We rent rehabilitation equipment to patients recovering at home from ankle surgery or a stroke. Our units are carried, strapped on and wiped down by many hands.
We need a portable ankle CPM trainer with a remote: a powered machine that moves a resting patient's ankle up and down.

1. Volume is 2,000 a year, at €400 or less each ex works.
2. Patients weigh up to 100 kg. At rest and at any angle, it takes 1000 N in the middle of the sole, straight down or square to it, and 460 N under the forefoot, 132 mm from the heel. Leg and foot weigh about 6 kg.
3. With the calf leaned back about 35°, the foot moves at least 40° each way. With the calf nearly upright, it moves 40° up and 10° down. Staff change posture by hand.
4. Speed is adjustable from 1 to at least 4°/s. The foot turns back at a set resistance, 5 to 20 N·m, over the whole range.
5. Feet up to 280 mm long are supported from heel to ball. Calves measure 300 to 400 mm round.
6. Upright, it fits a case 400 × 230 × 450 mm inside. It weighs 7 kg at most without adapter.
7. It runs from our stock adapter: 12 V, 60 W, 5.5 × 2.5 mm barrel plug.
8. A broken sensor wire or stalled firmware must not drive the foot into floor or machine. With power off, staff can free the foot without tools.
9. The patient controls it from bed by a wireless remote, at most 15 mm thick and 50 mm wide.
10. It lasts four years at two half-hour sessions a day, 250 days a year. It survives disinfectant wipes, and our depots replace straps and padding with hand tools.
11. It stands unfixed on a smooth floor with a leg in it.
12. We expect a maker with a general metalworking and assembly shop, and suppliers for castings, plastics, textiles, coatings, electronics and catalogue parts.

**Design reasoning**

**What 100 kg does to the ankle axis**

I put the middle of the sole 86 mm ahead of the hinge axis and 75 mm below it, so 114 mm away. Straight down, 1000 N gives up to 114 N·m there. The 460 N under the forefoot gives 460 × 0.104 = 48 N·m. Moving a 6 kg leg and foot takes only about 6 N·m. Holding still therefore sizes the structure, and the drive must lock without power.

Four years make 1,000 hours. At 4°/s, an 80° sweep and its return take 40 s, so the ankle pivot sees 90,000 cycles.

**Driving from behind the calf**

A gearmotor on the ankle axis would need a brake or a large worm box for 114 N·m, and would feed the tray from one side. At €400 I can't afford it. An actuator under the sole also loses. Reclined with the toes down, the tray's front clears the floor by only 16 mm, so a 42 mm motor there would raise the whole machine.

A catalogue linear actuator behind the calf uses height that the leg needs anyway. It is rated 1500 N moving and 4000 N at rest, and its Tr10×3 screw should lock itself; at 6.4° of lead that takes friction above 0.11, so it is to be tested. Its upper pin sits 65 mm behind and 232.5 mm above the axis; the heel pin sits 65 mm behind and 37 mm below. A swing of 45° each way uses 95 of the 97 mm between its end switches.

The lever is 73 mm with the toes down, 65 mm at neutral and 30 mm with the toes up. The worst hold is upright with the toes up: 112 N·m / 0.030 m = 3.7 kN, of 4.0 kN.

**The price of a short lever**

The motor gives about 375 N per ampere above 0.3 A idle. A hardware limit of 1.8 A would leave about 560 N: 36 N·m at neutral, 20 N·m at +38° and 17 N·m at +45°.

Moving the upper pin 40 mm further back would give 22 N·m at +45°. It would also need 101 mm of stroke, and there are 97 between the end switches. Leg and foot take about 6 N·m besides the 20 N·m of resistance, so I set the hardware limit to a steady 2.7 A: (2.7 − 0.3) × 375 × 0.030 = 27 N·m. The force per ampere and the motor's heating are to be tested. At 2.7 A, the motor draws 32 W of the adapter's 60 W.

**Three channels on one axis**

Stand, calf frame and foot tray are U-shaped channels nested on one axis. A single side arm would carry the rod's 3.7 kN some 64 mm off centre, about 240 N·m of bending, and need a far heavier section.

All three are 3 mm S355. The tray's floor spans 108 mm. With 1000 N on its centre line, a strip 100 mm long sees 27 N·m / 150 mm³ = 180 N/mm². Under the forefoot, 460 N gives 83 N/mm².

At this volume and price I choose laser cutting and folding over press tools. That asks for plain bends, and for bores reamed in a jig after welding. Powder coat should take the wipes; the pivot seats stay bare, so both are to be tested for rust.

Stainless sleeves, turned from bar, carry both moving channels. The tray moves every stroke, so it runs in flanged composite bushes 15 mm in bore. Rod and foot together put about 2.4 kN on each, under 20 N/mm². The calf frame turns only between postures, so its greased steel bore rides directly on the sleeve.

**Locking two postures and missing the floor**

Two ring-pull plungers, 22 mm from the axis, lock the calf at 36° or 6° back. At 114 N·m each 5 mm pin takes 2.6 kN and presses its 3 mm hole edge at 173 N/mm². Aluminium 5052 yields near 190 N/mm², so steel it is. The plunger body ends 0.5 mm from the lobe to keep the pin's bending lever short.

Reclined, the full 45° down stays about 4.5 mm above two rubber bumpers. Upright, the firmware stops at 12° down and a comparator cuts the motor at 14°. Only a Hall switch that faces its magnet in the reclined posture lifts that limit, so a broken wire reads as upright.

**Getting the rod's push into the tray**

The rod pushes on a folded fork behind the heel. The fork is welded to a 6 mm heel wall, which has four times the bending modulus of a 3 mm one. The wall is welded to floor and sides from both faces, so the tray runs on 5 mm behind it as a land for the rear fillets.

The 6 mm stainless pins work in double shear at 3700 / (2 × 28.3) = 65 N/mm². Bending governs: 3700 × (20 + 2 × 3) / 8 = 12,000 N·mm on 21 mm³ is 570 N/mm², so they must be hardened, which the model doesn't call for yet. The heel pin is held by an R-clip. With power off, staff pull clip and pin by hand to free the foot.

**Leg, foot and cleaning**

The sole is 237 mm long and open at the tip, so longer toes stand over it. The cradle is 127 mm wide inside its liner, the diameter of a 400 mm calf. Liners are 3 mm self-adhesive EVA, die-cut. Straps are 38 mm webbing led through slots. The three over shin and forefoot close by hook and loop, have die-cut padded panels beneath and come off without tools. The instep pair is led round the bar between two slots in each tray wall. Each end closes on its own strap by 22 mm of hook and loop, so this pair comes off without tools too. The fabric sling behind the lower calf is held by four screws.

**Electronics in the hood, a thin remote**

The only free room in the hood is to the right of the gearcase. The board hangs there from the top cover in a moulded, flame-retardant housing. The actuator's potentiometer gives the angle from switch-on, so no homing stroke pulls on a strapped foot. Its lead is the only cable that moves, and only with the actuator's swing of about 11°. No cable crosses the ankle axis.

The remote is moulded ABS. A flat coin cell and low key switches hold it to 13.1 mm over the keys, and each of its four bars rocks on two switches.

**Putting it together and servicing it**

Power switch and barrel socket go into the hood first, then actuator and bracket, then the cover with its board, then the cradle. The tray nests in the calf frame and the sleeves go through both from inside. They stay drawn in by 3 mm while the stand passes over them. Then they are pushed home and screwed from outside. Plungers and straps come last.

**Check against the brief**

Plungers, actuator pins, drive strength, the watchdog's delay, standing and fit hold up its release; what they still need isn't in the model yet.

1. Price: not costed; parts and labour have to be priced against the €400. The catalogue drive and the laser-cut, folded steel serve it.
2. Loads: missed. The rod has 7 % in hand, too little under a patient: the maker must prove the safety factor that IEC 60601-1 asks, or a stronger, dearer drive is needed. The heel seams are estimated at 90 N/mm² nominal, with higher peaks at their ends, still to be worked out.
3. Movement: met, 45° each way reclined, 45° up and 12° down upright. Posture changes by hand.
4. Top speed: met by calculation, 5.1°/s where the lever is longest. Steady running at 1°/s is to be tested. The 20 N·m setting isn't shown yet: at +45°, 27 − 6 = 21 N·m are left once leg and foot have taken their share. With 1.8 A it would be missed above +27°, falling to 11 N·m. Only 1 N·m is in hand, so the test of the force per ampere decides. With the toes down, 5 N·m is only 0.18 A, less than idle; whether the board can tell it from friction is to be tested.
5. Foot support: met in length, but not in width; the ball of a 280 mm foot lies about 210 mm from the heel. Strap fit on the smallest and largest calves is to be tested.
6. Case and mass: met as modelled, 384 × 206 × 402 mm with the plungers drawn, and 6.45 kg. Thicker pins and lobes and any stronger drive must fit in the 16 mm of length, 48 mm of height and 0.55 kg left.
7. Adapter: met, 32 W at the current limit.
8. Faults and release by hand: to be tested, and missed for now with stalled firmware. It can still leave a steady 67 N·m on the foot, where 1.8 A would leave 42, until the watchdog acts, because the hardware limits current and not torque. A stall just short of 20 N·m leaves it no time, and the screw holds the load once the motor is cut. So the watchdog cuts the motor at once and restarts the program, which turns the foot back; its delay and the torque reached meanwhile have to be worked out and tested. A broken potentiometer wire must cut the motor too; how the comparators detect it has to be worked out.
9. Remote: met, 13.1 mm thick and 41 mm wide. Radio reach is to be tested.
10. Life and wiping: to be tested. All five straps and the sling change with hand tools at most; liners are peeled off and stuck on anew. Sewn round their slots, the two instep straps would have to be cut off and sewn on anew, so they close there by hook and loop; its hold is to be tested.
11. Standing: to be tested with a leg in it. If the stand ended 88 mm behind the axis, an estimated 40 N straight down on the empty, reclined cradle would tip it back. It ends 168 mm behind, past the cradle's middle at 154 mm, so a load straight down there can't tip it. The machine's own weight acts about 120 mm ahead of that end: 63 N × 0.12 m = 7.6 N·m. On the liner's top edge, 16 mm behind the stand, that holds some 470 N. A calf that leans against the cradle also pushes it back. Square to its middle, 0.29 m above the floor, the lever about the stand's end is 0.29 × cos 36° − 0.014 × sin 36° = 0.23 m, so 7.6 / 0.23 = 33 N still tips the empty machine, and the foot goes in first. The longer stand adds 0.27 kg. Four floor holes let it be screwed to a board, but it must stand unfixed, so a fold-out rear foot has to be worked out.

Three more weak spots remain open; the first two come from my own layout.

- The heel sits 28 mm behind the axis, so a 260 mm foot has its ankle about 37 mm ahead of it, and the calf will shift 37 × sin 45° = 26 mm each way in its cradle. Moving heel wall and actuator back as far would need some 150 mm of stroke from an actuator only 187 mm long when closed, which can't be built, so a cradle that slides with the calf has to be worked out.
- Feet wider than about 98 mm press on the forefoot strap, as many 280 mm long ones will. Tray and frames must widen into the 24 mm of case width left.
- Both plungers must be in. One alone puts 346 N/mm² on its hole edge, close to the steel's yield. Either must hold alone, as one is easily left out; thicker pins and lobes have to be worked out.

design.py (build123d, millimetres) builds the pieces and their assembly, and ends with product, the parts list, where each made piece names the folder of its shop programs. Its other words: bodies: what moves as one, the first standing still; joins: how the copies of a body hold; joints: a tree, each at 0 in the pose drawn; after: joints that move first; holds_by: the pair that keeps a setting, or hand, or load; stops: copies that meet at the end of a range; loops: pins that close a linkage; couples: gears, screws, belts and cables; followers: pushed along until they touch; cables: drawn only; order: each copy with the way it comes from, and how far; show: about six seconds of the product at work; along: threaded on before the wire is fixed; in_place: wound, tied or threaded where it sits; carries: the load of its use; yearly: how many are made in a year; spec: the ratings, loads, sizes and flows of such a product; aside: pushed off its place meanwhile; drives: what moves each axis; tools: tool points with their payload; unit: two parts of one bought reducer or screw. Part 1 of 3:

FILE: design.py
"""Portable ankle CPM trainer: stand, calf frame and foot tray on one cross axis, a linear actuator behind the calf, and its remote.

x runs across toward the patient's left, y to the rear. Calf and tray pieces have their origin on the pivot axis."""
from math import asin, acos, atan2, cos, degrees, hypot, pi, radians, sin, sqrt, tan

from build123d import *


# Stock
PLATE = 3  # stand, calf frame, cradle, tray and forks
SHEET = 2  # cover, board carrier and sling strips
SLAB = 6  # heel wall and nut plate
PLATE_BEND, SHEET_BEND = 2.5, 1.5  # inside radii
FOAM = 3
CLOTH = 1.5  # webbing with its hook or loop tape; sling
NEST_PLAY = 0.3  # a side, between coated sheet parts that go into each other
M3, M4, M6 = 3, 4, 6
CLEAR = {M3: 3.4, M4: 4.5, M6: 6.6}

RECLINED, UPRIGHT = 36, 6  # the two locked postures, degrees back from plumb
LEAN_RANGE = (-10, 45)  # with the plungers drawn; leaning forward, the tray comes down to the bumpers
ANKLE_RANGE = 45  # each way
UPRIGHT_DOWN = 12  # upright, the program lowers the toes only so far, 15 above the bumpers; 2 degrees on, a comparator cuts the motor

# Stand
STAND_HALF, STAND_FRONT, STAND_REAR = 70, -197, 168  # it ends behind the middle of the reclined cradle, so that a load straight down there can't tip it; a push square to the cradle still can
PIVOT_Z, LOBE_R = 125, 31
CHEEK = [(STAND_FRONT, 0), (STAND_FRONT, 13, 20), (-187, 35, 12), (-87, 38, 170), (-32, 119, 25), (-29, 130), (25, 126), (29, 106, 60), (46, 48, 15), (STAND_REAR, 35, 8), (STAND_REAR, 0)]
CHEEK_WINDOW = [(-66, 46, 2), (-50, 19, 3), (-22, 24, 150), (7, 24, 3), (19, 45, 2), (2, 92, 2), (-14, 93, 2), (-36, 67, 150)]
REAR_WINDOW = [(21, 12, 4), (54, 12, 4), (54, 26, 4), (31, 34, 5)]
FRONT_WINDOW = [(-179, 12, 1.5), (-154, 12, 1.5), (-158, 21, 1.5), (-179, 19, 1.5)]
GILL_Y, GILL_Z, GILL_PITCH, GILL_W, GILL_ANGLE, GILL_LENGTHS = -131, 15.5, 26.5, 6, 122, (9, 19, 30)  # the three slanted slots
CROWN_R, CROWN_FROM, CROWN_TO = 23, -5, 155  # the right cheek is cut down, to show the angle scale
NOTCH_HALF, NOTCH_FRONT, NOTCH_REAR, NOTCH_R, EAR_R = 36, -157, 52, 15, 8
FLOOR_WINDOW = (-111, -15)
CORNER_HOLE, CORNER_X, CORNER_Y = 6, 49, (-187, 157)  # for screwing the stand to a board
BUMPER_X, BUMPER_Y = 50, -173
SOLE_SIZE, SOLE_T, SOLE_X = (10, 40), 1, 58  # anti-slip pads
SOLE_Y = (STAND_FRONT + SOLE_SIZE[1] / 2, STAND_REAR - SOLE_SIZE[1] / 2)  # they reach the stand's ends, for the longest footing

# Pivot stack, from the cheek inward: shim, calf frame, tray. The tray runs in a bush whose flange faces the sleeve's head;
# the calf frame, which turns only when the posture is changed, is reamed and greased, and rides on the sleeve itself.
JOURNAL_D, SPIGOT_D, SLEEVE_CORE, SLEEVE_THREAD = 15, 10, 5.1, 13
SLEEVE_HEAD_D, SLEEVE_HEAD_T, SLEEVE_KEY, SLEEVE_KEY_DEPTH = 20, 1.5, 5, 4
BUSH_D, BUSH_L, FLANGE_D, FLANGE_T = 17, 9, 23, 1  # flanged bush ISO 3547, 15 x 17 x 9: sold oversize, it has these sizes once pressed into its H7 seat
SHIM_D, SHIM_T = 21, 1  # shim ring DIN 988, 15 x 21 x 1
BUSH_GAP, BUSH_CHAMFER, END_PLAY = 0.7, 0.5, 0.3
RUNNING_PLAY, LEAD_IN, EDGE_BREAK = 0.04, 0.3, 0.5
WASHER_D, WASHER_T = 18, 1.6  # ISO 7093, M6
CHEEK_IN = STAND_HALF - PLATE
LOBE_OUT = CHEEK_IN - SHIM_T - END_PLAY
TRAY_IN = LOBE_OUT - PLATE - BUSH_GAP - (BUSH_L - FLANGE_T)
TRAY_OUT = TRAY_IN + PLATE
JOURNAL_L = CHEEK_IN - TRAY_IN + FLANGE_T + END_PLAY
SPIGOT_L = PLATE - 0.3

# Posture lock: ring-pull index plungers, M8 x 1
INDEX_R, INDEX_ANGLE = 22, 260  # from the pivot; degrees from +y toward +z
INDEX_PIN, INDEX_HOLE, INDEX_TRAVEL = 5, 5.1, 5  # holes and bosses are jigged from the pivot, so both pins drop in and share the load
PLUNGER_D, PLUNGER_PITCH, PLUNGER_THREAD, PLUNGER_HEX, PLUNGER_AF, PLUNGER_TAIL = 8, 1, 19, 8, 8.5, 5
PLUNGER_X = LOBE_OUT + 0.5  # the body's inner end; it is set by its thread, close to the lobe, to keep the pin's lever short
BOSS_D, BOSS_TOP, BOSS_H, BOSS_RIM, BOSS_PILOT, LOCK_NUT_AF, LOCK_NUT_H = 18, 14, 5, 2, 12, 13, 4
RING_D, RING_WIRE = 17, 1.2
STOP_R, STOP_ANGLE, STOP_D, STOP_L = 28.5, 200, 6, 6  # a weld pin on each cheek runs in a recess of the calf frame's lobe
HALL_AT, HALL_SIZE, HALL_WINDOW = (17, 0), (4, 3.2, 1.5), (4.1, 14)  # a Hall switch in the right lobe faces a magnet in the cheek only when reclined
HALL_WINDOW_TOP, HALL_LEAD_RISE = 11, 1.5  # the window runs on past the legs, so the lead rises out of the potting clear of the cut edge
MAGNET_D, MAGNET_H, MAGNET_HOLE, MAGNET_DEPTH, DRILL_POINT = 3, 2, 3.1, 1.25, 118

# Calf frame
HOOD_HALF, HOOD_REAR, HOOD_LOW, HOOD_TOP, HOOD_BEND = 73, 92, 183, 263, 21
CALF_FRONT, CALF_TOP, CALF_CORNER = -46, 275, 28
ARM_HALF, ARM_FOOT, ARM_TAPER = 24, 18, 8  # each arm widens upward by this angle a side
JOG_LOW, JOG_HIGH, JOG_BEND = 34, 172, 3  # between these heights the arms spread from the lobes to the hood
ARM_WINDOW = [(-3, 54, 2.9), (3, 54, 2.9), (17.5, 152, 4), (-17.5, 152, 4)]
SCALE_WINDOW_Z, SCALE_WINDOW = 24.5, (9, 3.5)
CRADLE_SCREWS = [(-30, 193), (-30, 252)]
COVER_SCREW_Y, COVER_SCREW_Z, COVER_SCREW_X = 31, 255, 23
BRACKET_SCREWS = (222, 251)
SWITCH_AT, SWITCH_HOLE, SWITCH_LAND = (44, 234.5), 20, 2  # countersunk behind, since the switch snaps into 2.5 at most
JACK_AT, JACK_HOLE, JACK_FLATS = (44, 209.5), 12.3, 11.3
HOOD_IN = HOOD_HALF - PLATE
JOG_ANGLE = degrees(atan2(HOOD_HALF - LOBE_OUT, JOG_HIGH - JOG_LOW))
CRADLE_BACK, CRADLE_LOW, CRADLE_TOP, CRADLE_BEND = 33, 178, 271, 27
CRADLE_HALF = HOOD_IN - NEST_PLAY  # the cover's side tabs too
LINER_LOW = 37
TAB_W, TAB_H, COVER_GAP = 14, 15, 0.5
LABEL_T, LABEL_PLAY = 0.25, 0.1
TONGUE_X, TONGUE_W, TONGUE_L = 25, 10, 2.7  # two tongues of the cover enter the cradle's back and set it to its screw holes
CLINCH_HOLE, CLINCH_SHANK, CLINCH_D, CLINCH_H = 5.4, 0.9, 7.9, 2  # M4 self-clinching nuts in the cover's tabs
SLING_SCREW_Y, SLING_SCREW_Z, SLING_PITCH, SLING_TILT = 9, 69, 44, 8.5
SLING_H, SLING_DEPTH, SLING_LAP, SLING_BEND = 70, 11.5, 8, 4
STRIP_SIZE, STRIP_POST = (12, 56), 6  # clinch standoffs carry the screws' pull past cloth and foam

# Foot tray
TRAY_TIP, TRAY_SOLE, TIP_TOP, WALL_SLOPE, WALL_END, HEEL_SLOPE = -209, -78, -61, 10, -40, 45
HEEL_BACK, HEEL_TOP, HEEL_END, HEEL_CROWN, HEEL_SHOULDER, HEEL_GAP = 37, -50, -45, -40, 14, 0.3  # the heel wall is set in, and welded on three sides from both faces
WELD_LAND = 5  # for a 3 mm fillet, the tray runs on 5 further behind the heel wall
TRAY_HEEL = HEEL_BACK + WELD_LAND
HEEL_PIN = (65, -37)
FORK_GAP, EYE_R, PIN_D, PIN_HOLE = 21, 9, 6, 6.1
PIN_HEAD_D, PIN_HEAD_T, CROSS_HOLE, PIN_END = 10, 1.5, 1.5, 3
CLIP_WIRE, CLIP_L = 1.2, 22  # R-clip: without power, the heel pin is drawn by hand to free the foot
FORK_HALF = FORK_GAP / 2 + PLATE
PIN_GRIP = 2 * FORK_HALF + 1.3  # from the head to the cross hole
SCALE_IN, SCALE_OUT, SCALE_T, SCALE_STEP, TICK = 19, 30, 0.8, 5, (0.2, 0.3)  # ticks: width, depth

# Straps and pads
WEBBING, SLOT_L, SLOT_W, SLOT_EDGE = 38, 40, 4, 7.5
FOLD = 1.5 * CLOTH  # centre-line radius of a tight turn
LAP = CLOTH + 0.5  # from a layer to the one that is hooked or sewn onto it
HUG = 0.7 * CLOTH  # from a bar's corner to the centre of the turn that lies on it
UPPER_SLOT_Z, LOWER_SLOT_Z, FORE_SLOT_Y = 224, 87.5, -104
INSTEP_SLOT, INSTEP_ANGLE, INSTEP_PITCH = (-18.5, -38.5), 45, 8
UPPER_RISE, LOWER_RISE, FORE_RISE = 42, 35, 33  # how far each strap bows out from its slots
BOW_FLAT, LEG_BOW, FOOT_BOW = 15, 35, 28  # half of the flat middle; radii on each side of it
LOOP_WIRE, LOOP_SPAN, LOOP_L, SEWN_LAP = 2.6, 17, 44, 16
ANCHOR_LAP = 24  # the instep straps close at their slots by hook and loop, so that depots can change them
INSTEP_BOW, INSTEP_BAR, INSTEP_TILT = (-8.5, 25, 40), (20, 61), -35
PAD_T, PAD_SWEEP, PAD_END, PAD_CORNER, SHIN_PAD_H, FOOT_PAD_L = 5, 62, 16, 14, 68, 100
BINDING_W, BINDING_T = 6, 1
SLEEVE_W, SLEEVE_H, UPPER_PAD_DROP = 40, 56, 7
HOOK_TAB, HEM, PATCH_T = (34, 40), (108, 6), 0.8  # stitched onto each strap's end, and along the sling's two edges
UPPER_TAIL, LOWER_TAIL, FORE_TAIL, INSTEP_TAIL = (260, 110), (260, 85), (268, 52), (190, 44)  # each free end's way and length; the leg straps close on a calf 450 round
PAD_FACE = -CLOTH / 2 - BINDING_T  # from the strap's centre line

# Linear actuator, 12 V, with potentiometer; its origin is the rear eye, its rod points to -z
TOP_PIN = (65, 232.5)
CLOSED, STROKE = 212, 97  # between its end switches, which are set inside its 100 stroke
EYE_D, LID_TOP, LID_LOW, CHAMBER_LOW, CASE_LOW, CASE_R, CASE_WALL = 20, -18, -23, -44, -54, 21, 2.5
MOTOR_X, MOTOR_D, MOTOR_LOW = 39, 42, -120  # a size 775 motor
TUBE_R, TUBE_WALL, TUBE_LOW, TUBE_LOBE_X, TUBE_LOBE_R, COLLAR_H = 14, 1.5, -190, -19, 8, 9
ROD_D, ROD_BORE, ROD_NOSE = 20, 16, 9
SCREW_D, SCREW_LEAD, SCREW_LOW, SHAFT_D, NUT_TOP, NUT_H, NUT_LUG = 10, 3, -182, 6, -62, 16, -15
THRUST_D, THRUST_T, SHOULDER_D, SHOULDER_T = 19, 4, 17, 3  # needle thrust bearings AXK 0619 with their washers, and the screw's shoulders
SHAFT_BUSH_D, SHAFT_BUSH_L, SHAFT_PLAY, PRESS_FIT = 8, 4, 0.04, 0.02
WEB_LOW = CASE_LOW + THRUST_T  # the gearcase's web, between the two thrust bearings
WEB_TOP = WEB_LOW + SHAFT_BUSH_L
MODULE, SHIFT, BACKLASH, GEAR_FACE, GEAR_STEP, GEAR_PIN = 0.5, 0.3, 0.08, 5.5, 6.5, 3
MOTOR_TEETH, WHEEL_TEETH, SECOND_TEETH, THIRD_TEETH, OUTPUT_TEETH = 12, 38, 12, 14, 42  # 30 to 1
GEAR_LOW = CHAMBER_LOW + 1
SECOND_X = MODULE * (THIRD_TEETH + OUTPUT_TEETH) / 2
FIRST_X = SECOND_X + MODULE * (SECOND_TEETH + WHEEL_TEETH) / 2
ROTOR_D, GASKET_T, WIPER_D, WIPER_H, WIPER_Z = 27, 0.5, 24, 3, TUBE_LOW - COLLAR_H + 1.5
MOTOR_SEAMS, SEAM_BORE = (MOTOR_LOW + 3, CASE_LOW - 3), 39  # a gasket under each end shield
GLAND_AT, GLAND_D, GLAND_H, LEAD_D = (15.5, -15.5), 8, 4, 4.5  # where the lead leaves the gearcase's floor
LEAD_LOOP = (-13, -22, -108)  # the lead's lowest point, in front of the tube
SOCKET_DEPTH, BAR_X, BAR_SIZE, END_SWITCH = 5, -23.2, (1.6, 8), (6.4, 5.8, 12.8)
END_SWITCH_Z = (NUT_TOP + 1, NUT_TOP - NUT_H - STROKE - 1)  # their plungers
TRACK_T, TRACK_W, SLIDER_T, SLIDER_W = 0.2, 6, 0.2, 2  # the potentiometer on the switch bar
BAR_FACE, SLIDER_Z = BAR_X + BAR_SIZE[0] / 2, NUT_TOP - NUT_H / 2
PIN_SPAN = hypot(TOP_PIN[0] - HEEL_PIN[0], TOP_PIN[1] - HEEL_PIN[1])
ROD_OUT = PIN_SPAN - CLOSED
ACTUATOR_TILT = degrees(atan2(HEEL_PIN[0] - TOP_PIN[0], TOP_PIN[1] - HEEL_PIN[1]))
BRACKET_LOW, BRACKET_EYE_R, NUT_PLATE_SIZE = 216, 8, (14, 41)
BRACKET_TOP = HOOD_TOP - SHEET  # the cover stops on it

# Controller, hung under the cover on the right of the gearcase; on its board, u runs up the calf and v to the rear
BOARD_SIZE, BOARD_T, BOARD_Y, BOARD_Z, BOARD_HOLE = (70, 44), 1.6, 61.5, 220, 3.2
BOARD_POSTS = [(30, 17), (30, -17), (-30, 17), (-6, -17)]
CARRIER_X, CARRIER_FOOT, STANDOFF_D, STANDOFF_L = -31, 20, 4.2, 6  # 3 clear of the swinging gearcase
BOARD_EDGE = -BOARD_SIZE[0] / 2  # the actuator's socket stands at this edge, and faces out of the hood's open underside
SUPPLY_AT, ACTUATOR_V, AERIAL_AT, BUZZER_AT = (-24.5, -7.2), 5.5, (BOARD_EDGE + 2, -19), (20, -15)
SUPPLY_POLES, ACTUATOR_POLES = 4, 6
SOCKET_PITCH, SOCKET_RIM, SOCKET_H, SOCKET_L, PEG_D, PEG_BACK, PLUG_L, LATCH_W, LATCH_H, LATCH_L = 3, 3.7, 7.4, 9.9, 3, 4.6, 7.7, 3, 2.4, 5  # Molex Micro-Fit 3.0
BOOT_L, BOOT_R, BOOT_TAPER = 18, 2, 2  # moulded onto the actuator's plug
AERIAL_D, AERIAL_L, AERIAL_WIRE, AERIAL_HOLE = 5, 17, 0.8, 1
HOUSING_WALL, HOUSING_GAP, HOUSING_TOP, HOUSING_DRAFT, HOUSING_PLAY = 1.5, 1, 11.5, 1, 0.4  # heights are from the board's underside
HOUSING_SIZE = [size + 2 * (HOUSING_GAP + HOUSING_WALL) for size in BOARD_SIZE]
HOUSING_RIM, HOUSING_ROOF = SHEET - STANDOFF_L + 0.2, HOUSING_TOP - HOUSING_WALL
SCREW_WELL, SCREW_WELL_WALL, SOUND_SLOT, SOUND_PITCH = 6.4, 1.1, (9, 1.5), 3
SADDLE_W, SADDLE_END, SADDLE_TOP, TIE_U = 11, -52, BOARD_T - 0.1, -47  # the actuator's plug is tied down on a saddle
TIE_W, TIE_T, TIE_HEAD = 2.5, 1, (3.6, 5, 4.7)
FLAG_SIZE, FLAG_BARREL, FLAG_GRIP, TAG_SLEEVE = (7, 4, 8.5), 6, 0.04, (3.4, 6)  # insulated terminals on the switch, shrunk sleeves on the DC socket

# Remote; its origin is under the middle of the round end
REMOTE_L, REMOTE_W, REMOTE_H, REMOTE_ROUND, REMOTE_CORNER, REMOTE_EDGE = 150, 41, 13, 15, 5, 2.6
BAND_LOW, BAND_TOP, SEAM_X = 4, 8.5, 116
REMOTE_DRAFT, BAND_DRAFT, REMOTE_SKIN, BAND_WALL, LIP_W, LIP_H, LIP_PLAY = 1.5, 0.8, 1.8, 1.2, 0.9, 1.2, 0.15
KEY_X, KEY_PITCH, KEY_SIZE, KEY_PLAY, KEY_FLANGE, KEY_T = 69, 12.7, (30, 8.8), 0.15, 0.8, 3
REMOTE_SCREWS, REMOTE_BOARD_Z, POST_D, PILOT_D, WELL_D, SEAT_Z, RIB_X, ROOT_R = (12, 56, 138), 4.2, 4.6, 1.7, 4.6, 2.6, 100, 0.5
REMOTE_BOARD_INSET, REMOTE_HOLE, CELL_X, TACT_Y, KEY_TRAVEL = 4, 2.5, 33, 9, 0.25
SHELL_WALL = BAND_WALL + LIP_PLAY + LIP_W
KEYS = [KEY_X + k * KEY_PITCH for k in range(4)]
REMOTE_AT = (-170, -265, 0)

# Bought parts: screws, rocker switch, bumper, DC socket and key switch
BUTTON_HEADS = {M3: (5.7, 1.65, 2), M4: (7.6, 2.2, 2.5), M6: (10.5, 3.3, 4)}  # ISO 7380: diameter, height, key
ROCKER_R, BEZEL_D, BEZEL_H, SWITCH_DEPTH, SWITCH_TABS, SWITCH_TAB, ROCKER_TIP = 8.3, 23, 2, 14, (-5.5, 0, 5.5), (4.8, 0.8, 8), 10
RUBBER_FOOT_D = 15  # diameter at the product
RUBBER_FOOT_D2 = 12.5  # diameter at the floor
RUBBER_FOOT_H = 10  # height
RUBBER_FOOT_HOLE = 3.3  # hole for the screw
RUBBER_FOOT_SINK = 6.8  # recess for the screw's head
RUBBER_FOOT_SEAT = 2.8  # from the product to the face under the screw's head
RUBBER_FOOT_WASHER = 8.4  # washer's outside diameter
DC_PANEL_SOCKET_PIN = 2.45  # centre pin
DC_PANEL_SOCKET_MOUTH = 6.3  # opening for the plug
DC_PANEL_SOCKET_FLANGE = 13.8  # flange diameter
DC_PANEL_SOCKET_FLANGE_H = 2  # flange height
DC_PANEL_SOCKET_NECK = 12  # major diameter of the neck's thread
DC_PANEL_SOCKET_FLATS = 11  # across the neck's two flats
DC_PANEL_SOCKET_LEN = 14  # neck length behind the panel's front
DC_PANEL_SOCKET_DEEP = 10  # depth that the plug enters
DC_PANEL_SOCKET_PANEL = 2
DC_PANEL_SOCKET_NUT = 14  # nut, across flats
DC_PANEL_SOCKET_NUT_H = 4.3  # nut height
DC_PANEL_SOCKET_TAGS = [[0, 0], [0, -4], [0, 4]]  # solder tags, as [x, y]: centre pin, sleeve, switch
DC_PANEL_SOCKET_TAG = [2.2, 0.4, 4.5]  # tag: width, thickness, length
TACT_SWITCH_W = 6  # body, both ways
TACT_SWITCH_H = 4.3  # height of the button's top over the board
TACT_SWITCH_HB = 3.5  # height of the body over the board
TACT_SWITCH_BUTTON = 3.5  # button diameter
TACT_SWITCH_RIM = 4.3  # height of the button's round part; below H if a square head for a cap stands on it
TACT_SWITCH_SQ = 0.0  # side of the square head, 0 if none
TACT_SWITCH_PX = 8  # terminals apart along x, middle of hole or pad
TACT_SWITCH_PY = 4.5  # terminals apart along y
TACT_SWITCH_LEG = 0.7  # terminal width
TACT_SWITCH_PIN = 0  # terminal length below the board's top, 0 for surface mount
TACT_SWITCH_SPAN = 9  # width over the terminals

UP = (Align.CENTER, Align.CENTER, Align.MIN)
DOWN = (Align.CENTER, Align.CENTER, Align.MAX)
SIDES = (1, -1)  # left, right


# ---------------------------------------------------------------- sketch helpers
def polar(radius, angle, centre=(0, 0)):
    return (centre[0] + radius * cos(radians(angle)), centre[1] + radius * sin(radians(angle)))


def turns(corners, closed):
    """Corners (u, v, radius) as the circles that round them: centre and radius, negative for a right turn."""
    found = []
    for k, (u, v, *radius) in enumerate(corners):
        if not radius or not closed and k in (0, len(corners) - 1):
            found.append((u, v, 0))
            continue
        before, after = corners[k - 1], corners[(k + 1) % len(corners)]
        way = atan2(v - before[1], u - before[0])
        turn = (atan2(after[1] - v, after[0] - u) - way + pi) % (2 * pi) - pi
        r = radius[0] if turn > 0 else -radius[0]
        found.append((*polar(r / cos(turn / 2), degrees(way + turn / 2) + 90, (u, v)), r))
    return found


def trace(circles, closed, aside=0):
    """The lines and arcs that run round these circles like a belt, set aside to the left."""
    pairs = list(zip(circles, circles[1:] + circles[:closed]))
    ways = [degrees(atan2(b[1] - a[1], b[0] - a[0]) - asin((b[2] - a[2]) / hypot(b[0] - a[0], b[1] - a[1]))) for a, b in pairs]
    edges = []
    for k, (a, b) in enumerate(pairs):
        edges.append(Edge.make_line(polar(a[2] - aside, ways[k] - 90, a), polar(b[2] - aside, ways[k] - 90, b)))
        if b[2]:
            sweep = (ways[(k + 1) % len(ways)] - ways[k]) % (360 if b[2] > 0 else -360)
            edges.append(Edge.make_three_point_arc(*[polar(b[2] - aside, ways[k] - 90 + f * sweep, b) for f in (0, 0.5, 1)]))
    return edges


def hull(*circles):
    return Face(Wire(trace(list(circles), True)))


def outline(*corners):
    return hull(*turns(corners, True))


def band(thick, *circles):
    """The section of a strip whose centre line runs round these circles."""
    left, right = (trace(list(circles), False, s * thick / 2) for s in SIDES)
    return Face(Wire([*left, Edge.make_line(left[-1] @ 1, right[-1] @ 1), *right[::-1], Edge.make_line(right[0] @ 0, left[0] @ 0)]))


def bent(thick, inside, *corners):
    """The section of a sheet whose centre line has these corners, all bent to one inside radius."""
    return band(thick, *turns([(*c, inside + thick / 2) for c in corners], False))


def channel(half, back, tip, thick, inside):
    """A U by its outside sizes, with the web at v = back and the legs ending at v = tip."""
    u, v = half - thick / 2, back + (thick / 2 if tip > back else -thick / 2)
    return bent(thick, inside, (-u, tip), (-u, v), (u, v), (u, tip))


def sector(inner, outer, start, end):
    rims = [Edge.make_three_point_arc(*[polar(r, a) for a in (start, (start + end) / 2, end)]) for r in (inner, outer)]
    return Face(Wire([rims[0], Edge.make_line(rims[0] @ 1, rims[1] @ 1), rims[1], Edge.make_line(rims[1] @ 0, rims[0] @ 0)]))


def arm_edge(z):
    """Half the width of the calf frame's arm at this height."""
    return ARM_HALF + (z - ARM_FOOT) * tan(radians(ARM_TAPER))


def arm_x(z):
    """The arm's outer face at this height."""
    return LOBE_OUT + (z - JOG_LOW) * tan(radians(JOG_ANGLE))


def arm_plane(side, depth=0):
    """A plane along the slanted arm, so deep under its outer face; u is y, v is the height, and the normal points to the left."""
    lean = Rot(0, side * JOG_ANGLE, 0)
    return Plane(Pos(side * (LOBE_OUT - PLATE / 2), 0, JOG_LOW) * lean * Pos(side * (PLATE / 2 - depth), 0, -JOG_LOW) * Plane.YZ.location)


def wall_top(y):
    """The top edge of the tray's side wall."""
    return TIP_TOP + (y - TRAY_TIP) * tan(radians(WALL_SLOPE))


INDEX_AT = polar(INDEX_R, INDEX_ANGLE, (0, PIVOT_Z))
STOP_AT = polar(STOP_R, STOP_ANGLE, (0, PIVOT_Z))
MAGNET_AT = polar(HALL_AT[0], -RECLINED, (0, PIVOT_Z))
INDEX_HOLES = [polar(INDEX_R, INDEX_ANGLE + lean) for lean in (UPRIGHT, RECLINED)]
UPPER_SLOT = (CALF_FRONT + SLOT_EDGE, UPPER_SLOT_Z)
LOWER_SLOT = polar(SLOT_EDGE, ARM_TAPER, (-arm_edge(LOWER_SLOT_Z), LOWER_SLOT_Z))
FORE_SLOT = polar(SLOT_EDGE, WALL_SLOPE - 90, (FORE_SLOT_Y, wall_top(FORE_SLOT_Y)))
SLING_SCREWS = [polar(s * SLING_PITCH / 2, 90 - SLING_TILT, (SLING_SCREW_Y, SLING_SCREW_Z)) for s in SIDES]
ARM_KNEE = ARM_FOOT + (-CALF_FRONT - ARM_HALF) / tan(radians(ARM_TAPER))  # where the front edge turns upright
KEY_SWITCHES = [(x, s * TACT_Y) for x in KEYS for s in SIDES]


def arm_openings(screw_hole):
    """Window, strap slot and sling holes: the arm and its liner share them."""
    with BuildSketch() as openings:
        add(outline(*ARM_WINDOW))
        with Locations(LOWER_SLOT):
            SlotOverall(SLOT_L, SLOT_W, rotation=90 + ARM_TAPER)
        with Locations(*SLING_SCREWS):
            Circle(screw_hole / 2)
    return openings.sketch


def stop_recess():
    """The way of the stop pin along the rim of the calf frame's lobe."""
    start, end = (STOP_ANGLE + lean for lean in LEAN_RANGE)
    r = STOP_D / 2 + 0.1
    with BuildSketch() as recess:
        add(sector(STOP_R - r, LOBE_R + 1, start, end))
        for angle in (start, end):
            with Locations(polar(STOP_R + r, angle)):
                SlotCenterToCenter(2 * r, 2 * r, rotation=angle)
    return recess.sketch


def cradle_side():
    """The cradle and its liner seen from the side."""
    with BuildSketch() as side:
        add(outline((CALF_FRONT, CRADLE_LOW, 2), (HOOD_REAR, CRADLE_LOW), (HOOD_REAR, CRADLE_TOP), (1, CRADLE_TOP, 15), (-12, CALF_TOP, 15), (CALF_FRONT, CALF_TOP, CALF_CORNER)))
        with Locations(UPPER_SLOT):
            SlotOverall(SLOT_L, SLOT_W, rotation=90, mode=Mode.SUBTRACT)
    return side.sketch


def tray_side(low, heel):
    """The tray's wall and its liner seen from the side, with the three strap slots."""
    heel_top = HEEL_TOP - 2 + (TRAY_HEEL - heel) * tan(radians(HEEL_SLOPE))
    with BuildSketch() as side:
        add(outline((TRAY_TIP, low), (heel, low), (heel, heel_top, 3), (21, -31, 8), (21, 0), (-20, 0), (-29, -17), (WALL_END, wall_top(WALL_END), 5), (TRAY_TIP, TIP_TOP, 11)))
        Circle(LOBE_R)
        with Locations(FORE_SLOT):
            SlotOverall(SLOT_L, SLOT_W, rotation=WALL_SLOPE, mode=Mode.SUBTRACT)
        with Locations(INSTEP_SLOT, polar(INSTEP_PITCH, INSTEP_ANGLE - 90, INSTEP_SLOT)):
            SlotOverall(SLOT_L, SLOT_W, rotation=INSTEP_ANGLE, mode=Mode.SUBTRACT)
    return side.sketch


# ---------------------------------------------------------------- stand
def make_stand():
    with BuildPart() as stand:
        with BuildSketch(Plane.XZ.offset(-STAND_REAR)):
            add(channel(STAND_HALF, 0, PIVOT_Z + LOBE_R + 1, PLATE, PLATE_BEND))
        extrude(amount=STAND_REAR - STAND_FRONT)
        with BuildSketch(Plane.YZ):
            add(outline(*CHEEK))
            with Locations((0, PIVOT_Z)):
                Circle(LOBE_R)
            for window in (CHEEK_WINDOW, REAR_WINDOW, FRONT_WINDOW):
                add(outline(*window), mode=Mode.SUBTRACT)
            for k, length in enumerate(GILL_LENGTHS):
                with Locations(polar(length / 2, GILL_ANGLE, (GILL_Y + k * GILL_PITCH, GILL_Z))):
                    SlotCenterToCenter(length, GILL_W, rotation=GILL_ANGLE, mode=Mode.SUBTRACT)
        extrude(amount=STAND_HALF + 1, both=True, mode=Mode.INTERSECT)
        with BuildSketch(Plane.YZ):  # holes for the pivot sleeves and the plunger bosses
            with Locations((0, PIVOT_Z)):
                Circle(SPIGOT_D / 2)
            with Locations(INDEX_AT):
                Circle(BOSS_PILOT / 2 + 0.1)
        extrude(amount=STAND_HALF, both=True, mode=Mode.SUBTRACT)
        with BuildSketch(Plane.YZ):  # the right cheek's lower crown
            with Locations((0, PIVOT_Z)):
                add(sector(CROWN_R, 2 * LOBE_R, CROWN_FROM, CROWN_TO))
        extrude(amount=-STAND_HALF, mode=Mode.SUBTRACT)
        shoulders = stand.edges().filter_by(Axis.X).filter_by(lambda e: e.center().X < -CHEEK_IN and any(abs(e.center().Z - polar(r, a, (0, PIVOT_Z))[1]) + abs(e.center().Y - polar(r, a)[0]) < 0.1 for r in (CROWN_R, LOBE_R) for a in (CROWN_FROM, CROWN_TO)))
        fillet(shoulders, 2.5)
        with Locations(Plane((-CHEEK_IN - MAGNET_DEPTH, *MAGNET_AT), z_dir=(1, 0, 0))):  # the magnet's blind hole
            Cylinder(MAGNET_HOLE / 2, MAGNET_DEPTH, align=UP, mode=Mode.SUBTRACT)
            Cone(0, MAGNET_HOLE / 2, MAGNET_HOLE / 2 / tan(radians(DRILL_POINT / 2)), align=DOWN, mode=Mode.SUBTRACT)
        with BuildSketch():  # the floor's notches, window and holes
            for end, root, out in ((STAND_FRONT, NOTCH_FRONT, -1), (STAND_REAR, NOTCH_REAR, 1)):
                wide = NOTCH_HALF + EAR_R + 1
                add(outline((-wide, end + out), (-wide, end), (-NOTCH_HALF, end, EAR_R), (-NOTCH_HALF, root, NOTCH_R), (NOTCH_HALF, root, NOTCH_R), (NOTCH_HALF, end, EAR_R), (wide, end), (wide, end + out)))
            with Locations((0, sum(FLOOR_WINDOW) / 2)):
                RectangleRounded(2 * NOTCH_HALF, FLOOR_WINDOW[1] - FLOOR_WINDOW[0], NOTCH_R)
            with Locations(*[(s * CORNER_X, y) for s in SIDES for y in CORNER_Y]):
                Circle(CORNER_HOLE / 2)
            with Locations(*[(s * BUMPER_X, BUMPER_Y) for s in SIDES]):
                Circle(M3 / 2)
        extrude(amount=PLATE, mode=Mode.SUBTRACT)
    return stand.part


def make_plunger_boss():
    with BuildPart() as boss:
        Cylinder(BOSS_D / 2, BOSS_RIM, align=UP)
        with Locations((0, 0, BOSS_RIM)):  # the cone runs on into the weld's fillet
            Cone(BOSS_D / 2, BOSS_TOP / 2, BOSS_H - BOSS_RIM, align=UP)
        Cylinder(BOSS_PILOT / 2, PLATE, align=DOWN)
        chamfer(boss.edges().group_by(Axis.Z)[0], LEAD_IN)
        Hole(PLUNGER_D / 2)
    return boss.part


def make_sole_pad():
    with BuildPart() as pad:
        with BuildSketch():
            RectangleRounded(*SOLE_SIZE, 4)
        extrude(amount=SOLE_T)
    return pad.part


def make_pivot_sleeve():
    """Its shoulder lies at z = 0, on the cheek's bare steel; a key in its head holds it while the screw is tightened."""
    with BuildPart() as sleeve:
        with Locations((0, 0, -JOURNAL_L)):
            Cylinder(SLEEVE_HEAD_D / 2, SLEEVE_HEAD_T, align=DOWN)
        chamfer(sleeve.edges().group_by(Axis.Z)[0], EDGE_BREAK)
        Cylinder((JOURNAL_D - RUNNING_PLAY) / 2, JOURNAL_L, align=DOWN)
        chamfer(sleeve.edges().group_by(Axis.Z)[-1], LEAD_IN)
        Cylinder((SPIGOT_D - RUNNING_PLAY) / 2, SPIGOT_L, align=UP)
        chamfer(sleeve.edges().group_by(Axis.Z)[-1], EDGE_BREAK)
        with BuildSketch(Plane.XY.offset(-JOURNAL_L - SLEEVE_HEAD_T)):
            RegularPolygon(SLEEVE_KEY / 2, 6, major_radius=False)
        extrude(amount=SLEEVE_KEY_DEPTH, mode=Mode.SUBTRACT)
        with Locations((0, 0, SPIGOT_L)):
            CounterBoreHole(SLEEVE_CORE / 2, M6 / 2, SLEEVE_THREAD)
    return sleeve.part


# ---------------------------------------------------------------- calf frame
def make_calf_frame():
    with BuildPart() as frame:
        with BuildSketch(Plane.XY.offset(CRADLE_LOW)):  # the hood
            add(channel(HOOD_HALF, HOOD_REAR, CALF_FRONT - 1, PLATE, HOOD_BEND))
        extrude(amount=CALF_TOP - CRADLE_LOW + 1)
        with BuildSketch(Plane.XZ.offset(1 - CALF_FRONT)):  # the arms
            low, high = LOBE_OUT - PLATE / 2, HOOD_HALF - PLATE / 2
            for s in SIDES:
                add(bent(PLATE, JOG_BEND, (s * low, -LOBE_R - 1), (s * low, JOG_LOW), (s * high, JOG_HIGH), (s * high, CRADLE_LOW)))
        extrude(amount=CALF_FRONT - 1 - (HOOD_REAR - HOOD_BEND - PLATE))
        with BuildSketch(Plane.YZ):
            add(outline((-ARM_HALF, ARM_FOOT), (ARM_HALF, ARM_FOOT), (arm_edge(HOOD_LOW), HOOD_LOW, 40), (HOOD_REAR + 1, HOOD_LOW), (HOOD_REAR + 1, HOOD_TOP),
                        (34, HOOD_TOP, 15), (16, CALF_TOP, 20), (CALF_FRONT, CALF_TOP, CALF_CORNER), (CALF_FRONT, ARM_KNEE, 30)))
            Circle(LOBE_R)
            Circle(JOURNAL_D / 2, mode=Mode.SUBTRACT)
            add(stop_recess(), mode=Mode.SUBTRACT)
            with Locations(UPPER_SLOT):
                SlotOverall(SLOT_L, SLOT_W, rotation=90, mode=Mode.SUBTRACT)
            for places, d in ((INDEX_HOLES, INDEX_HOLE), (CRADLE_SCREWS, CLEAR[M3]), ([(COVER_SCREW_Y, COVER_SCREW_Z)], CLEAR[M4])):
                with Locations(*places):
                    Circle(d / 2, mode=Mode.SUBTRACT)
        extrude(amount=HOOD_HALF + 1, both=True, mode=Mode.INTERSECT)
        for s in SIDES:
            with BuildSketch(arm_plane(s, PLATE / 2)):
                add(arm_openings(CLEAR[M3]))
            extrude(amount=PLATE, both=True, mode=Mode.SUBTRACT)
        with BuildSketch(Plane.YZ):  # right side only: switch, socket, and the windows for angle scale and Hall switch
            with Locations(SWITCH_AT):
                Circle(SWITCH_HOLE / 2)
            with Locations(JACK_AT):
                Circle(JACK_HOLE / 2)
                with Locations(*[(0, s * (JACK_FLATS + PLATE) / 2) for s in SIDES]):  # flats keep the socket from turning
                    Rectangle(JACK_HOLE, PLATE, mode=Mode.SUBTRACT)
            with Locations((0, SCALE_WINDOW_Z)):
                SlotOverall(*SCALE_WINDOW, rotation=90)
            with Locations((HALL_AT[0], HALL_WINDOW_TOP - HALL_WINDOW[1] / 2)):
                RectangleRounded(*HALL_WINDOW, 1)
        extrude(amount=-HOOD_HALF, mode=Mode.SUBTRACT)
        with Locations(Plane((-HOOD_IN, *SWITCH_AT), z_dir=(1, 0, 0))):
            CounterSinkHole(SWITCH_HOLE / 2, SWITCH_HOLE / 2 + PLATE - SWITCH_LAND, PLATE, counter_sink_angle=90)
        with BuildSketch(Plane.XZ.offset(-HOOD_REAR)):
            with Locations(*[(0, z) for z in BRACKET_SCREWS]):
                Circle(CLEAR[M6] / 2)
            with Locations(*[(s * COVER_SCREW_X, COVER_SCREW_Z) for s in SIDES]):
                Circle(CLEAR[M4] / 2)
        extrude(amount=PLATE, mode=Mode.SUBTRACT)
    return frame.part


def make_calf_cradle():
    with BuildPart() as cradle:
        with BuildSketch(Plane.XY.offset(CRADLE_LOW)):
            add(channel(CRADLE_HALF, CRADLE_BACK, CALF_FRONT, PLATE, CRADLE_BEND))
        extrude(amount=CALF_TOP - CRADLE_LOW)
        with BuildSketch(Plane.YZ):
            add(cradle_side())
            with Locations(*CRADLE_SCREWS):
                Circle(M3 / 2, mode=Mode.SUBTRACT)
        extrude(amount=HOOD_HALF, both=True, mode=Mode.INTERSECT)
        with BuildSketch(Plane.XZ.offset(-CRADLE_BACK)):  # slots for the cover's tongues
            with Locations(*[(s * TONGUE_X, HOOD_TOP - SHEET / 2) for s in SIDES]):
                Rectangle(TONGUE_W + 2 * NEST_PLAY, SHEET + 2 * NEST_PLAY)
        extrude(amount=PLATE, mode=Mode.SUBTRACT)
    return cradle.part


def make_cradle_liner():
    with BuildPart() as liner:
        with BuildSketch(Plane.XY.offset(CRADLE_LOW)):
            add(channel(CRADLE_HALF - PLATE, CRADLE_BACK - PLATE, CALF_FRONT, FOAM, CRADLE_BEND - FOAM))
        extrude(amount=CALF_TOP - CRADLE_LOW)
        with BuildSketch(Plane.YZ):
            add(cradle_side())
        extrude(amount=HOOD_HALF, both=True, mode=Mode.INTERSECT)
    return liner.part


def make_arm_liner():
    top = CRADLE_LOW - 2
    with BuildPart() as liner:
        with BuildSketch():
            add(outline((-arm_edge(LINER_LOW), LINER_LOW, 2), (arm_edge(LINER_LOW), LINER_LOW, 2), (arm_edge(top), top, 2), (-arm_edge(top), top, 2)))
            add(arm_openings(CLEAR[M4]), mode=Mode.SUBTRACT)
        extrude(amount=FOAM / 2, both=True)
    return liner.part


def make_top_cover():
    side, rear, root = HOOD_IN - COVER_GAP, HOOD_REAR - PLATE - COVER_GAP, SHEET + SHEET_BEND
    nose, flat = COVER_SCREW_Y - TAB_W / 2, HOOD_TOP - SHEET
    with BuildPart() as cover:
        with BuildSketch(Plane.XY.offset(flat)):
            add(outline((-side, nose), (side, nose), (side, rear, HOOD_BEND - COVER_GAP), (-side, rear, HOOD_BEND - COVER_GAP)))
            with Locations((0, CRADLE_BACK + NEST_PLAY)):  # it follows the cradle, which stops on this edge
                RectangleRounded(2 * HOOD_IN, 2 * HOOD_IN, CRADLE_BEND + PLATE + NEST_PLAY, align=(Align.CENTER, Align.MAX), mode=Mode.SUBTRACT)
            with Locations(*[(s * TONGUE_X, CRADLE_BACK) for s in SIDES]):
                RectangleRounded(TONGUE_W, 2 * TONGUE_L, 1.5)
            with Locations(*[(s * CRADLE_HALF, COVER_SCREW_Y) for s in SIDES]):  # room and reliefs for the tabs
                Rectangle(2 * root, TAB_W + 2 * SHEET, mode=Mode.SUBTRACT)
            with Locations(*[(s * COVER_SCREW_X, HOOD_REAR - PLATE) for s in SIDES]):
                Rectangle(TAB_W + 2 * SHEET, 2 * root, mode=Mode.SUBTRACT)
            with Locations(*[(s * CRADLE_HALF, COVER_SCREW_Y + (TAB_W + SHEET) / 2) for s in SIDES]):
                SlotOverall(2 * (root + SHEET), SHEET, mode=Mode.SUBTRACT)
            with Locations(*[(s * COVER_SCREW_X + e * (TAB_W + SHEET) / 2, HOOD_REAR - PLATE) for s in SIDES for e in SIDES]):
                SlotOverall(2 * (root + SHEET), SHEET, rotation=90, mode=Mode.SUBTRACT)
        extrude(amount=SHEET)
        tab = bent(SHEET, SHEET_BEND, (-root - 0.5, HOOD_TOP - SHEET / 2), (-SHEET / 2, HOOD_TOP - SHEET / 2), (-SHEET / 2, HOOD_TOP - TAB_H))
        walls = [((s * CRADLE_HALF, COVER_SCREW_Y), (s, 0, 0)) for s in SIDES] + [((s * COVER_SCREW_X, HOOD_REAR - PLATE), (0, 1, 0)) for s in SIDES]
        for at, out in walls:
            with BuildSketch(Plane(at, x_dir=out, z_dir=Vector(out).cross(Vector(0, 0, 1)))):
                add(tab)
            extrude(amount=TAB_W / 2, both=True)
            with Locations(Plane((*at, COVER_SCREW_Z), z_dir=out)):
                Hole(CLINCH_HOLE / 2, SHEET)
    return cover.part


def make_cover_label():
    """The rating label runs out to hood and cradle, and shuts the cover's gaps and bend reliefs against spills."""
    side, rear, nose = HOOD_IN - LABEL_PLAY, HOOD_REAR - PLATE - LABEL_PLAY, COVER_SCREW_Y - TAB_W / 2
    with BuildPart() as label:
        with BuildSketch():
            add(outline((-side, nose, 1), (side, nose, 1), (side, rear, HOOD_BEND - LABEL_PLAY), (-side, rear, HOOD_BEND - LABEL_PLAY)))
            with Locations((0, CRADLE_BACK + LABEL_PLAY)):
                RectangleRounded(2 * (CRADLE_HALF + LABEL_PLAY), 2 * HOOD_IN, CRADLE_BEND + PLATE + LABEL_PLAY, align=(Align.CENTER, Align.MAX), mode=Mode.SUBTRACT)
        extrude(amount=LABEL_T)
    return label.part

def make_board_carrier():
    """An angle that is spot-welded under the cover, and is the back of the controller's housing."""
    top, wall = HOOD_TOP - SHEET - SHEET / 2, CARRIER_X - SHEET / 2
    with BuildPart() as carrier:
        with BuildSketch(Plane.XZ.offset(-BOARD_Y)):
            add(bent(SHEET, SHEET_BEND, (CARRIER_X - CARRIER_FOOT, top), (wall, top), (wall, BOARD_Z - HOUSING_SIZE[0] / 2)))
        extrude(amount=HOUSING_SIZE[1] / 2, both=True)
        fillet(carrier.edges().filter_by(Axis.X).group_by(Axis.Z)[0], 3)
        with BuildSketch(Plane.YZ.offset(CARRIER_X)):
            with Locations(*[(BOARD_Y + v, BOARD_Z + u) for u, v in BOARD_POSTS]):
                Circle(STANDOFF_D / 2)
        extrude(amount=-SHEET, mode=Mode.SUBTRACT)
    return carrier.part


def make_actuator_bracket():
    """A fork inside the hood that takes the actuator's rear eye."""
    web = HOOD_REAR - PLATE
    with BuildPart() as bracket:
        with BuildSketch(Plane.XY.offset(BRACKET_LOW)):
            add(channel(FORK_HALF, web, TOP_PIN[0] - BRACKET_EYE_R - 1, PLATE, PLATE_BEND))
        extrude(amount=BRACKET_TOP - BRACKET_LOW)
        with BuildSketch(Plane.YZ):
            add(hull((web, BRACKET_LOW, 0), (web, BRACKET_TOP, 0), (web - 13, BRACKET_TOP - 3, 3), (*TOP_PIN, BRACKET_EYE_R), (web - 13, BRACKET_LOW + 3, 3)))
            with Locations(TOP_PIN):
                Circle(PIN_HOLE / 2, mode=Mode.SUBTRACT)
        extrude(amount=FORK_HALF + 1, both=True, mode=Mode.INTERSECT)
        with BuildSketch(Plane.XZ.offset(-web)):
            with Locations(*[(0, z) for z in BRACKET_SCREWS]):
                Circle(CLEAR[M6] / 2)
        extrude(amount=PLATE, mode=Mode.SUBTRACT)
    return bracket.part


def make_nut_plate():
    """It is welded into the bracket, and gives the two screws a full thread."""
    with BuildPart() as plate:
        with BuildSketch():
            RectangleRounded(*NUT_PLATE_SIZE, 2)
            with GridLocations(0, BRACKET_SCREWS[1] - BRACKET_SCREWS[0], 1, 2):
                Circle(M6 / 2, mode=Mode.SUBTRACT)
        extrude(amount=SLAB)
    return plate.part


def make_actuator_pin():
    """The head bears on z = 0."""
    with BuildPart() as pin:
        Cylinder(PIN_D / 2, PIN_GRIP + PIN_END, align=DOWN)
        chamfer(pin.edges().group_by(Axis.Z)[0], EDGE_BREAK)
        Cylinder(PIN_HEAD_D / 2, PIN_HEAD_T, align=UP)
        chamfer(pin.edges().group_by(Axis.Z)[-1], EDGE_BREAK)
        with Locations(Plane.YZ.shift_origin((0, 0, -PIN_GRIP))):
            Hole(CROSS_HOLE / 2)
    return pin.part


def sling_block(inset):
    """The room that the sling wraps, so far inside its outer face."""
    middle, deep = (SLING_SCREW_Y, SLING_SCREW_Z), PLATE + FOAM + inset
    with BuildPart() as block:
        with BuildSketch(Plane.YZ):
            with Locations(polar(SLING_DEPTH - inset, -SLING_TILT, middle)):
                Rectangle(SLING_DEPTH + SLING_LAP, SLING_H + 2 * inset, rotation=-SLING_TILT, align=(Align.MAX, Align.CENTER))
        extrude(amount=HOOD_HALF, both=True)
        split(bisect_by=arm_plane(1, deep), keep=Keep.BOTTOM)
        split(bisect_by=arm_plane(-1, deep), keep=Keep.TOP)
        back = block.faces().sort_by(Axis.Y)[-1]
        fillet(back.edges().sort_by(SortBy.LENGTH)[:2], SLING_BEND + CLOTH - inset)
    return block.part


def make_calf_sling():
    with BuildPart() as sling:
        add(sling_block(0))
        add(sling_block(CLOTH), mode=Mode.SUBTRACT)
        for s in SIDES:
            with Locations(arm_plane(s, PLATE + FOAM)):
                with Locations(*SLING_SCREWS):
                    Hole(CLEAR[M4] / 2, 2 * CLOTH)
    return sling.part


def make_sling_strip():
    with BuildPart() as strip:
        with BuildSketch():
            RectangleRounded(*STRIP_SIZE, 3)
            with GridLocations(0, SLING_PITCH, 1, 2):
                Circle(STANDOFF_D / 2, mode=Mode.SUBTRACT)
        extrude(amount=SHEET / 2, both=True)
    return strip.part


# ---------------------------------------------------------------- foot tray
def make_foot_tray():
    with BuildPart() as tray:
        with BuildSketch(Plane.XZ.offset(-TRAY_HEEL)):
            add(channel(TRAY_OUT, TRAY_SOLE, LOBE_R + 1, PLATE, PLATE_BEND))
        extrude(amount=TRAY_HEEL - TRAY_TIP)
        with BuildSketch(Plane.YZ):
            add(tray_side(TRAY_SOLE, TRAY_HEEL))
            Circle(BUSH_D / 2, mode=Mode.SUBTRACT)
        extrude(amount=TRAY_OUT + 1, both=True, mode=Mode.INTERSECT)
        with Locations(*[Plane((s * TRAY_IN, 0, 0), z_dir=(-s, 0, 0)) for s in SIDES]):  # leads the bush in, and clears the root of its flange
            CounterSinkHole(BUSH_D / 2, BUSH_D / 2 + BUSH_CHAMFER, PLATE, counter_sink_angle=90)
    return tray.part


def heel_face(half, low, corner):
    """The heel wall and its liner seen from behind."""
    shoulder = TRAY_IN - HEEL_SHOULDER
    return outline((-half, low, corner), (half, low, corner), (half, HEEL_END, 2), (shoulder, HEEL_CROWN, 20), (-shoulder, HEEL_CROWN, 20), (-half, HEEL_END, 2))


def make_heel_wall():
    with BuildPart() as wall:
        with BuildSketch():
            add(heel_face(TRAY_IN - HEEL_GAP, TRAY_SOLE + PLATE, PLATE_BEND + 0.5))
        extrude(amount=SLAB)
    return wall.part


def make_heel_fork():
    low, top = TRAY_SOLE + PLATE, HEEL_TOP
    with BuildPart() as fork:
        with BuildSketch(Plane.XY.offset(low)):
            add(channel(FORK_HALF, HEEL_BACK, HEEL_PIN[0] + EYE_R + 1, PLATE, PLATE_BEND))
        extrude(amount=HEEL_PIN[1] + EYE_R + 1 - low)
        with BuildSketch(Plane.YZ):
            add(hull((HEEL_BACK, low, 0), (HEEL_BACK + 20, low + 3, 3), (*HEEL_PIN, EYE_R), (HEEL_BACK + 7, top + 3, -3), (HEEL_BACK, top, 0)))
            with Locations(HEEL_PIN):
                Circle(PIN_HOLE / 2, mode=Mode.SUBTRACT)
        extrude(amount=FORK_HALF + 1, both=True, mode=Mode.INTERSECT)
    return fork.part


def make_sole_liner():
    with BuildPart() as liner:
        with Locations((0, TRAY_TIP)):
            Box(2 * (TRAY_IN - PLATE_BEND), HEEL_BACK - SLAB - TRAY_TIP, FOAM, align=(Align.CENTER, Align.MIN, Align.MIN))
    return liner.part


def make_wall_liner():
    with BuildPart() as liner:
        with BuildSketch():
            add(tray_side(TRAY_SOLE + PLATE + FOAM, HEEL_BACK - SLAB))
            Circle(FLANGE_D / 2 + 0.25, mode=Mode.SUBTRACT)
        extrude(amount=FOAM / 2, both=True)
    return liner.part


def make_heel_liner():
    with BuildPart() as liner:
        with BuildSketch():
            add(heel_face(TRAY_IN - FOAM, TRAY_SOLE + PLATE + FOAM, 1))
        extrude(amount=FOAM)
    return liner.part


def scale_ticks():
    """Each tick's angle, and where it begins and ends."""
    return [(90 + a, SCALE_IN + (2 if a % 15 == 0 else 5), SCALE_OUT - 1) for a in range(-ANKLE_RANGE, ANKLE_RANGE + 1, SCALE_STEP)]


def make_angle_scale():
    with BuildPart() as scale_plate:
        with BuildSketch():
            add(sector(SCALE_IN, SCALE_OUT, 80 - ANKLE_RANGE, 100 + ANKLE_RANGE))
        extrude(amount=SCALE_T)
        with BuildSketch(Plane.XY.offset(SCALE_T)):
            for angle, start, end in scale_ticks():
                with Locations(polar((start + end) / 2, angle)):
                    Rectangle(end - start, TICK[0], rotation=angle)
        extrude(amount=-TICK[1], mode=Mode.SUBTRACT)
    return scale_plate.part


# ---------------------------------------------------------------- straps and pads: u runs across, v outward from the slots
LAYER = 2 * CLOTH + 0.5  # from the span that carries the pad to the one that lies over it
LOOP_V = LAYER + FOLD


def strip_of(*circles):
    with BuildPart() as strap:
        with BuildSketch():
            add(band(CLOTH, *circles))
        extrude(amount=WEBBING / 2, both=True)
    return strap.part


def tail(turn, way, length):
    """A strap's last turn, and the end of the straight that leaves it this way."""
    return [turn, (*polar(length, way, polar(turn[2], way - 90, turn)), 0)]


def tab_place(turn, way, length):
    """Where the hook tab lies, on the face that closes the strap."""
    return Pos(*tail(turn, way, length)[1][:2]) * Rot(0, 0, way) * Plane((-HOOK_TAB[1] / 2 - 1, CLOTH / 2, 0), x_dir=(0, 0, 1), z_dir=(0, 1, 0)).location


LOWER_OUT = arm_x(LOWER_SLOT_Z + WEBBING / 2)
TAILS = [((14 - HOOD_HALF, -2, 20), *UPPER_TAIL), ((14 - LOWER_OUT, -2, 20), *LOWER_TAIL), ((3 - TRAY_OUT, 4, 8), *FORE_TAIL), ((*INSTEP_BOW[:2], INSTEP_BOW[2] + LAP), *INSTEP_TAIL)]


def wrap_strap(inner, outer, rise, bow, end):
    """Sewn to its loop, in through the left slot, over the limb, out through the right slot, through the loop, and back onto itself."""
    hub, bar, top = rise - bow, LOOP_SPAN / 2, bow + LAYER + 2 * FOLD
    inside, outside, edge = inner + 1.3, outer - 1.15, SLOT_EDGE - 0.5
    lap = polar(top - LAP, degrees(acos((bar + SEWN_LAP - BOW_FLAT) / top)), (BOW_FLAT, hub))
    return strip_of((*lap, 0), (bar, rise + LOOP_V, -FOLD), (BOW_FLAT, hub, -top), (outside, edge, -FOLD), (outside, FOLD, -FOLD), (inside, FOLD, -FOLD),
                    (BOW_FLAT, hub, bow), (-BOW_FLAT, hub, bow), (-inside, FOLD, -FOLD), (-outside, FOLD, -FOLD), (-outside, edge, -FOLD),
                    (-BOW_FLAT, hub, -bow - LAYER), (-bar, rise + LOOP_V, FOLD), (-BOW_FLAT, hub, bow + LAYER + LAP), *tail(*end))


def make_upper_strap():
    return wrap_strap(CRADLE_HALF - PLATE - FOAM, HOOD_HALF, UPPER_RISE, LEG_BOW, TAILS[0])


def make_lower_strap():
    return wrap_strap(arm_x(LOWER_SLOT_Z - WEBBING / 2) - PLATE - FOAM, LOWER_OUT, LOWER_RISE, LEG_BOW, TAILS[1])


def make_forefoot_strap():
    return wrap_strap(TRAY_IN - FOAM, TRAY_OUT, FORE_RISE, FOOT_BOW, TAILS[2])


def anchor(side):
    """An instep strap's end: out through the upper slot, in through the lower one, and held by hook and loop to the run that passes over it."""
    lap, outside, upper = TRAY_IN - FOAM - CLOTH / 2 - 0.1, TRAY_OUT - HUG, -SLOT_W / 2 - HUG
    lower = -INSTEP_PITCH - upper
    run = [(lap, ANCHOR_LAP, 0), (lap + FOLD, upper + 2 * FOLD, FOLD), (outside, upper, -FOLD), (outside, lower, -FOLD), (lap - LAP + FOLD, lower, -FOLD)]
    return [(side * u, v, side * r) for u, v, r in run]


def make_instep_strap():
    u, v, bow = INSTEP_BOW
    return strip_of(*anchor(-1), (u, v, -bow), (*INSTEP_BAR, FOLD), *tail(*TAILS[3]))


def make_instep_loop_strap():
    return strip_of(*anchor(1), (28.5, 24, 20), (*polar(LOOP_SPAN, INSTEP_TILT, INSTEP_BAR), FOLD), (42, 37.5, 0))


def panel(bow, length, face, thick, inset=0):
    """A rounded panel, curved under its strap, whose centre line lies at v = 0; its outer face lies at v = face."""
    r = bow + face - thick / 2
    u, v = polar(PAD_END - inset, -PAD_SWEEP, polar(r, 90 - PAD_SWEEP, (BOW_FLAT, -bow)))
    with BuildPart() as cloth:
        with BuildSketch():
            add(band(thick, (u, v, 0), (BOW_FLAT, -bow, r), (-BOW_FLAT, -bow, r), (-u, v, 0)))
        extrude(amount=length / 2 - inset, both=True)
        fillet([e for e in cloth.edges().filter_by(GeomType.LINE) if abs(e.length - thick) < 0.01], PAD_CORNER - inset)
    return cloth.part


def binding(bow, length):
    with BuildPart() as tape:
        add(panel(bow, length, PAD_FACE + BINDING_T, BINDING_T))
        add(panel(bow, length, PAD_FACE + 2 * BINDING_T, 3 * BINDING_T, BINDING_W), mode=Mode.SUBTRACT)
        with Locations((0, 0, -length / 2)):  # where its ends meet
            Box(0.5, 4 * PAD_T, 3 * BINDING_W, mode=Mode.SUBTRACT)
    return tape.part


def make_shin_pad():
    return panel(LEG_BOW, SHIN_PAD_H, PAD_FACE, PAD_T)


def make_shin_binding():
    return binding(LEG_BOW, SHIN_PAD_H)


def make_foot_pad():
    return panel(FOOT_BOW, FOOT_PAD_L, PAD_FACE, PAD_T)


def make_foot_binding():
    return binding(FOOT_BOW, FOOT_PAD_L)


def sleeve_of(room, height, low):
    """A patch of loop fabric, sewn to the pad above and below the strap, for which it leaves this room."""
    rise, fall, end = room / 2 + 1, room / 2 + 4.5, height / 2
    with BuildPart() as sleeve:
        with BuildSketch(Plane.ZY):
            add(bent(CLOTH, CLOTH, (-end, low), (-fall, low), (-rise, CLOTH), (rise, CLOTH), (fall, low), (end, low)))
        extrude(amount=SLEEVE_W / 2, both=True)
    return sleeve.part


def make_pad_sleeve():
    return sleeve_of(WEBBING, SLEEVE_H, PAD_FACE + CLOTH / 2)


def make_shin_sleeve():
    """Its ends are caught in the binding's seam, so the pad can be slid up and down."""
    return sleeve_of(WEBBING + 2 * UPPER_PAD_DROP, SHIN_PAD_H, PAD_FACE + BINDING_T + CLOTH / 2)


def patch(size):
    with BuildPart() as tape:
        with BuildSketch():
            RectangleRounded(*size, 1.5)
        extrude(amount=PATCH_T)
    return tape.part


def make_hook_tab():
    return patch(HOOK_TAB)


def make_sling_hem():
    return patch(HEM)


def make_strap_loop():
    with BuildPart() as loop:
        with BuildLine(Plane.XZ) as path:
            a, b = LOOP_SPAN / 2, LOOP_L / 2
            FilletPolyline((-a, -b), (a, -b), (a, b), (-a, b), radius=LOOP_WIRE, close=True)
        with BuildSketch(Plane.XY):
            with Locations((a, 0)):
                Circle(LOOP_WIRE / 2)
        sweep(path=path.wire())
    return loop.part
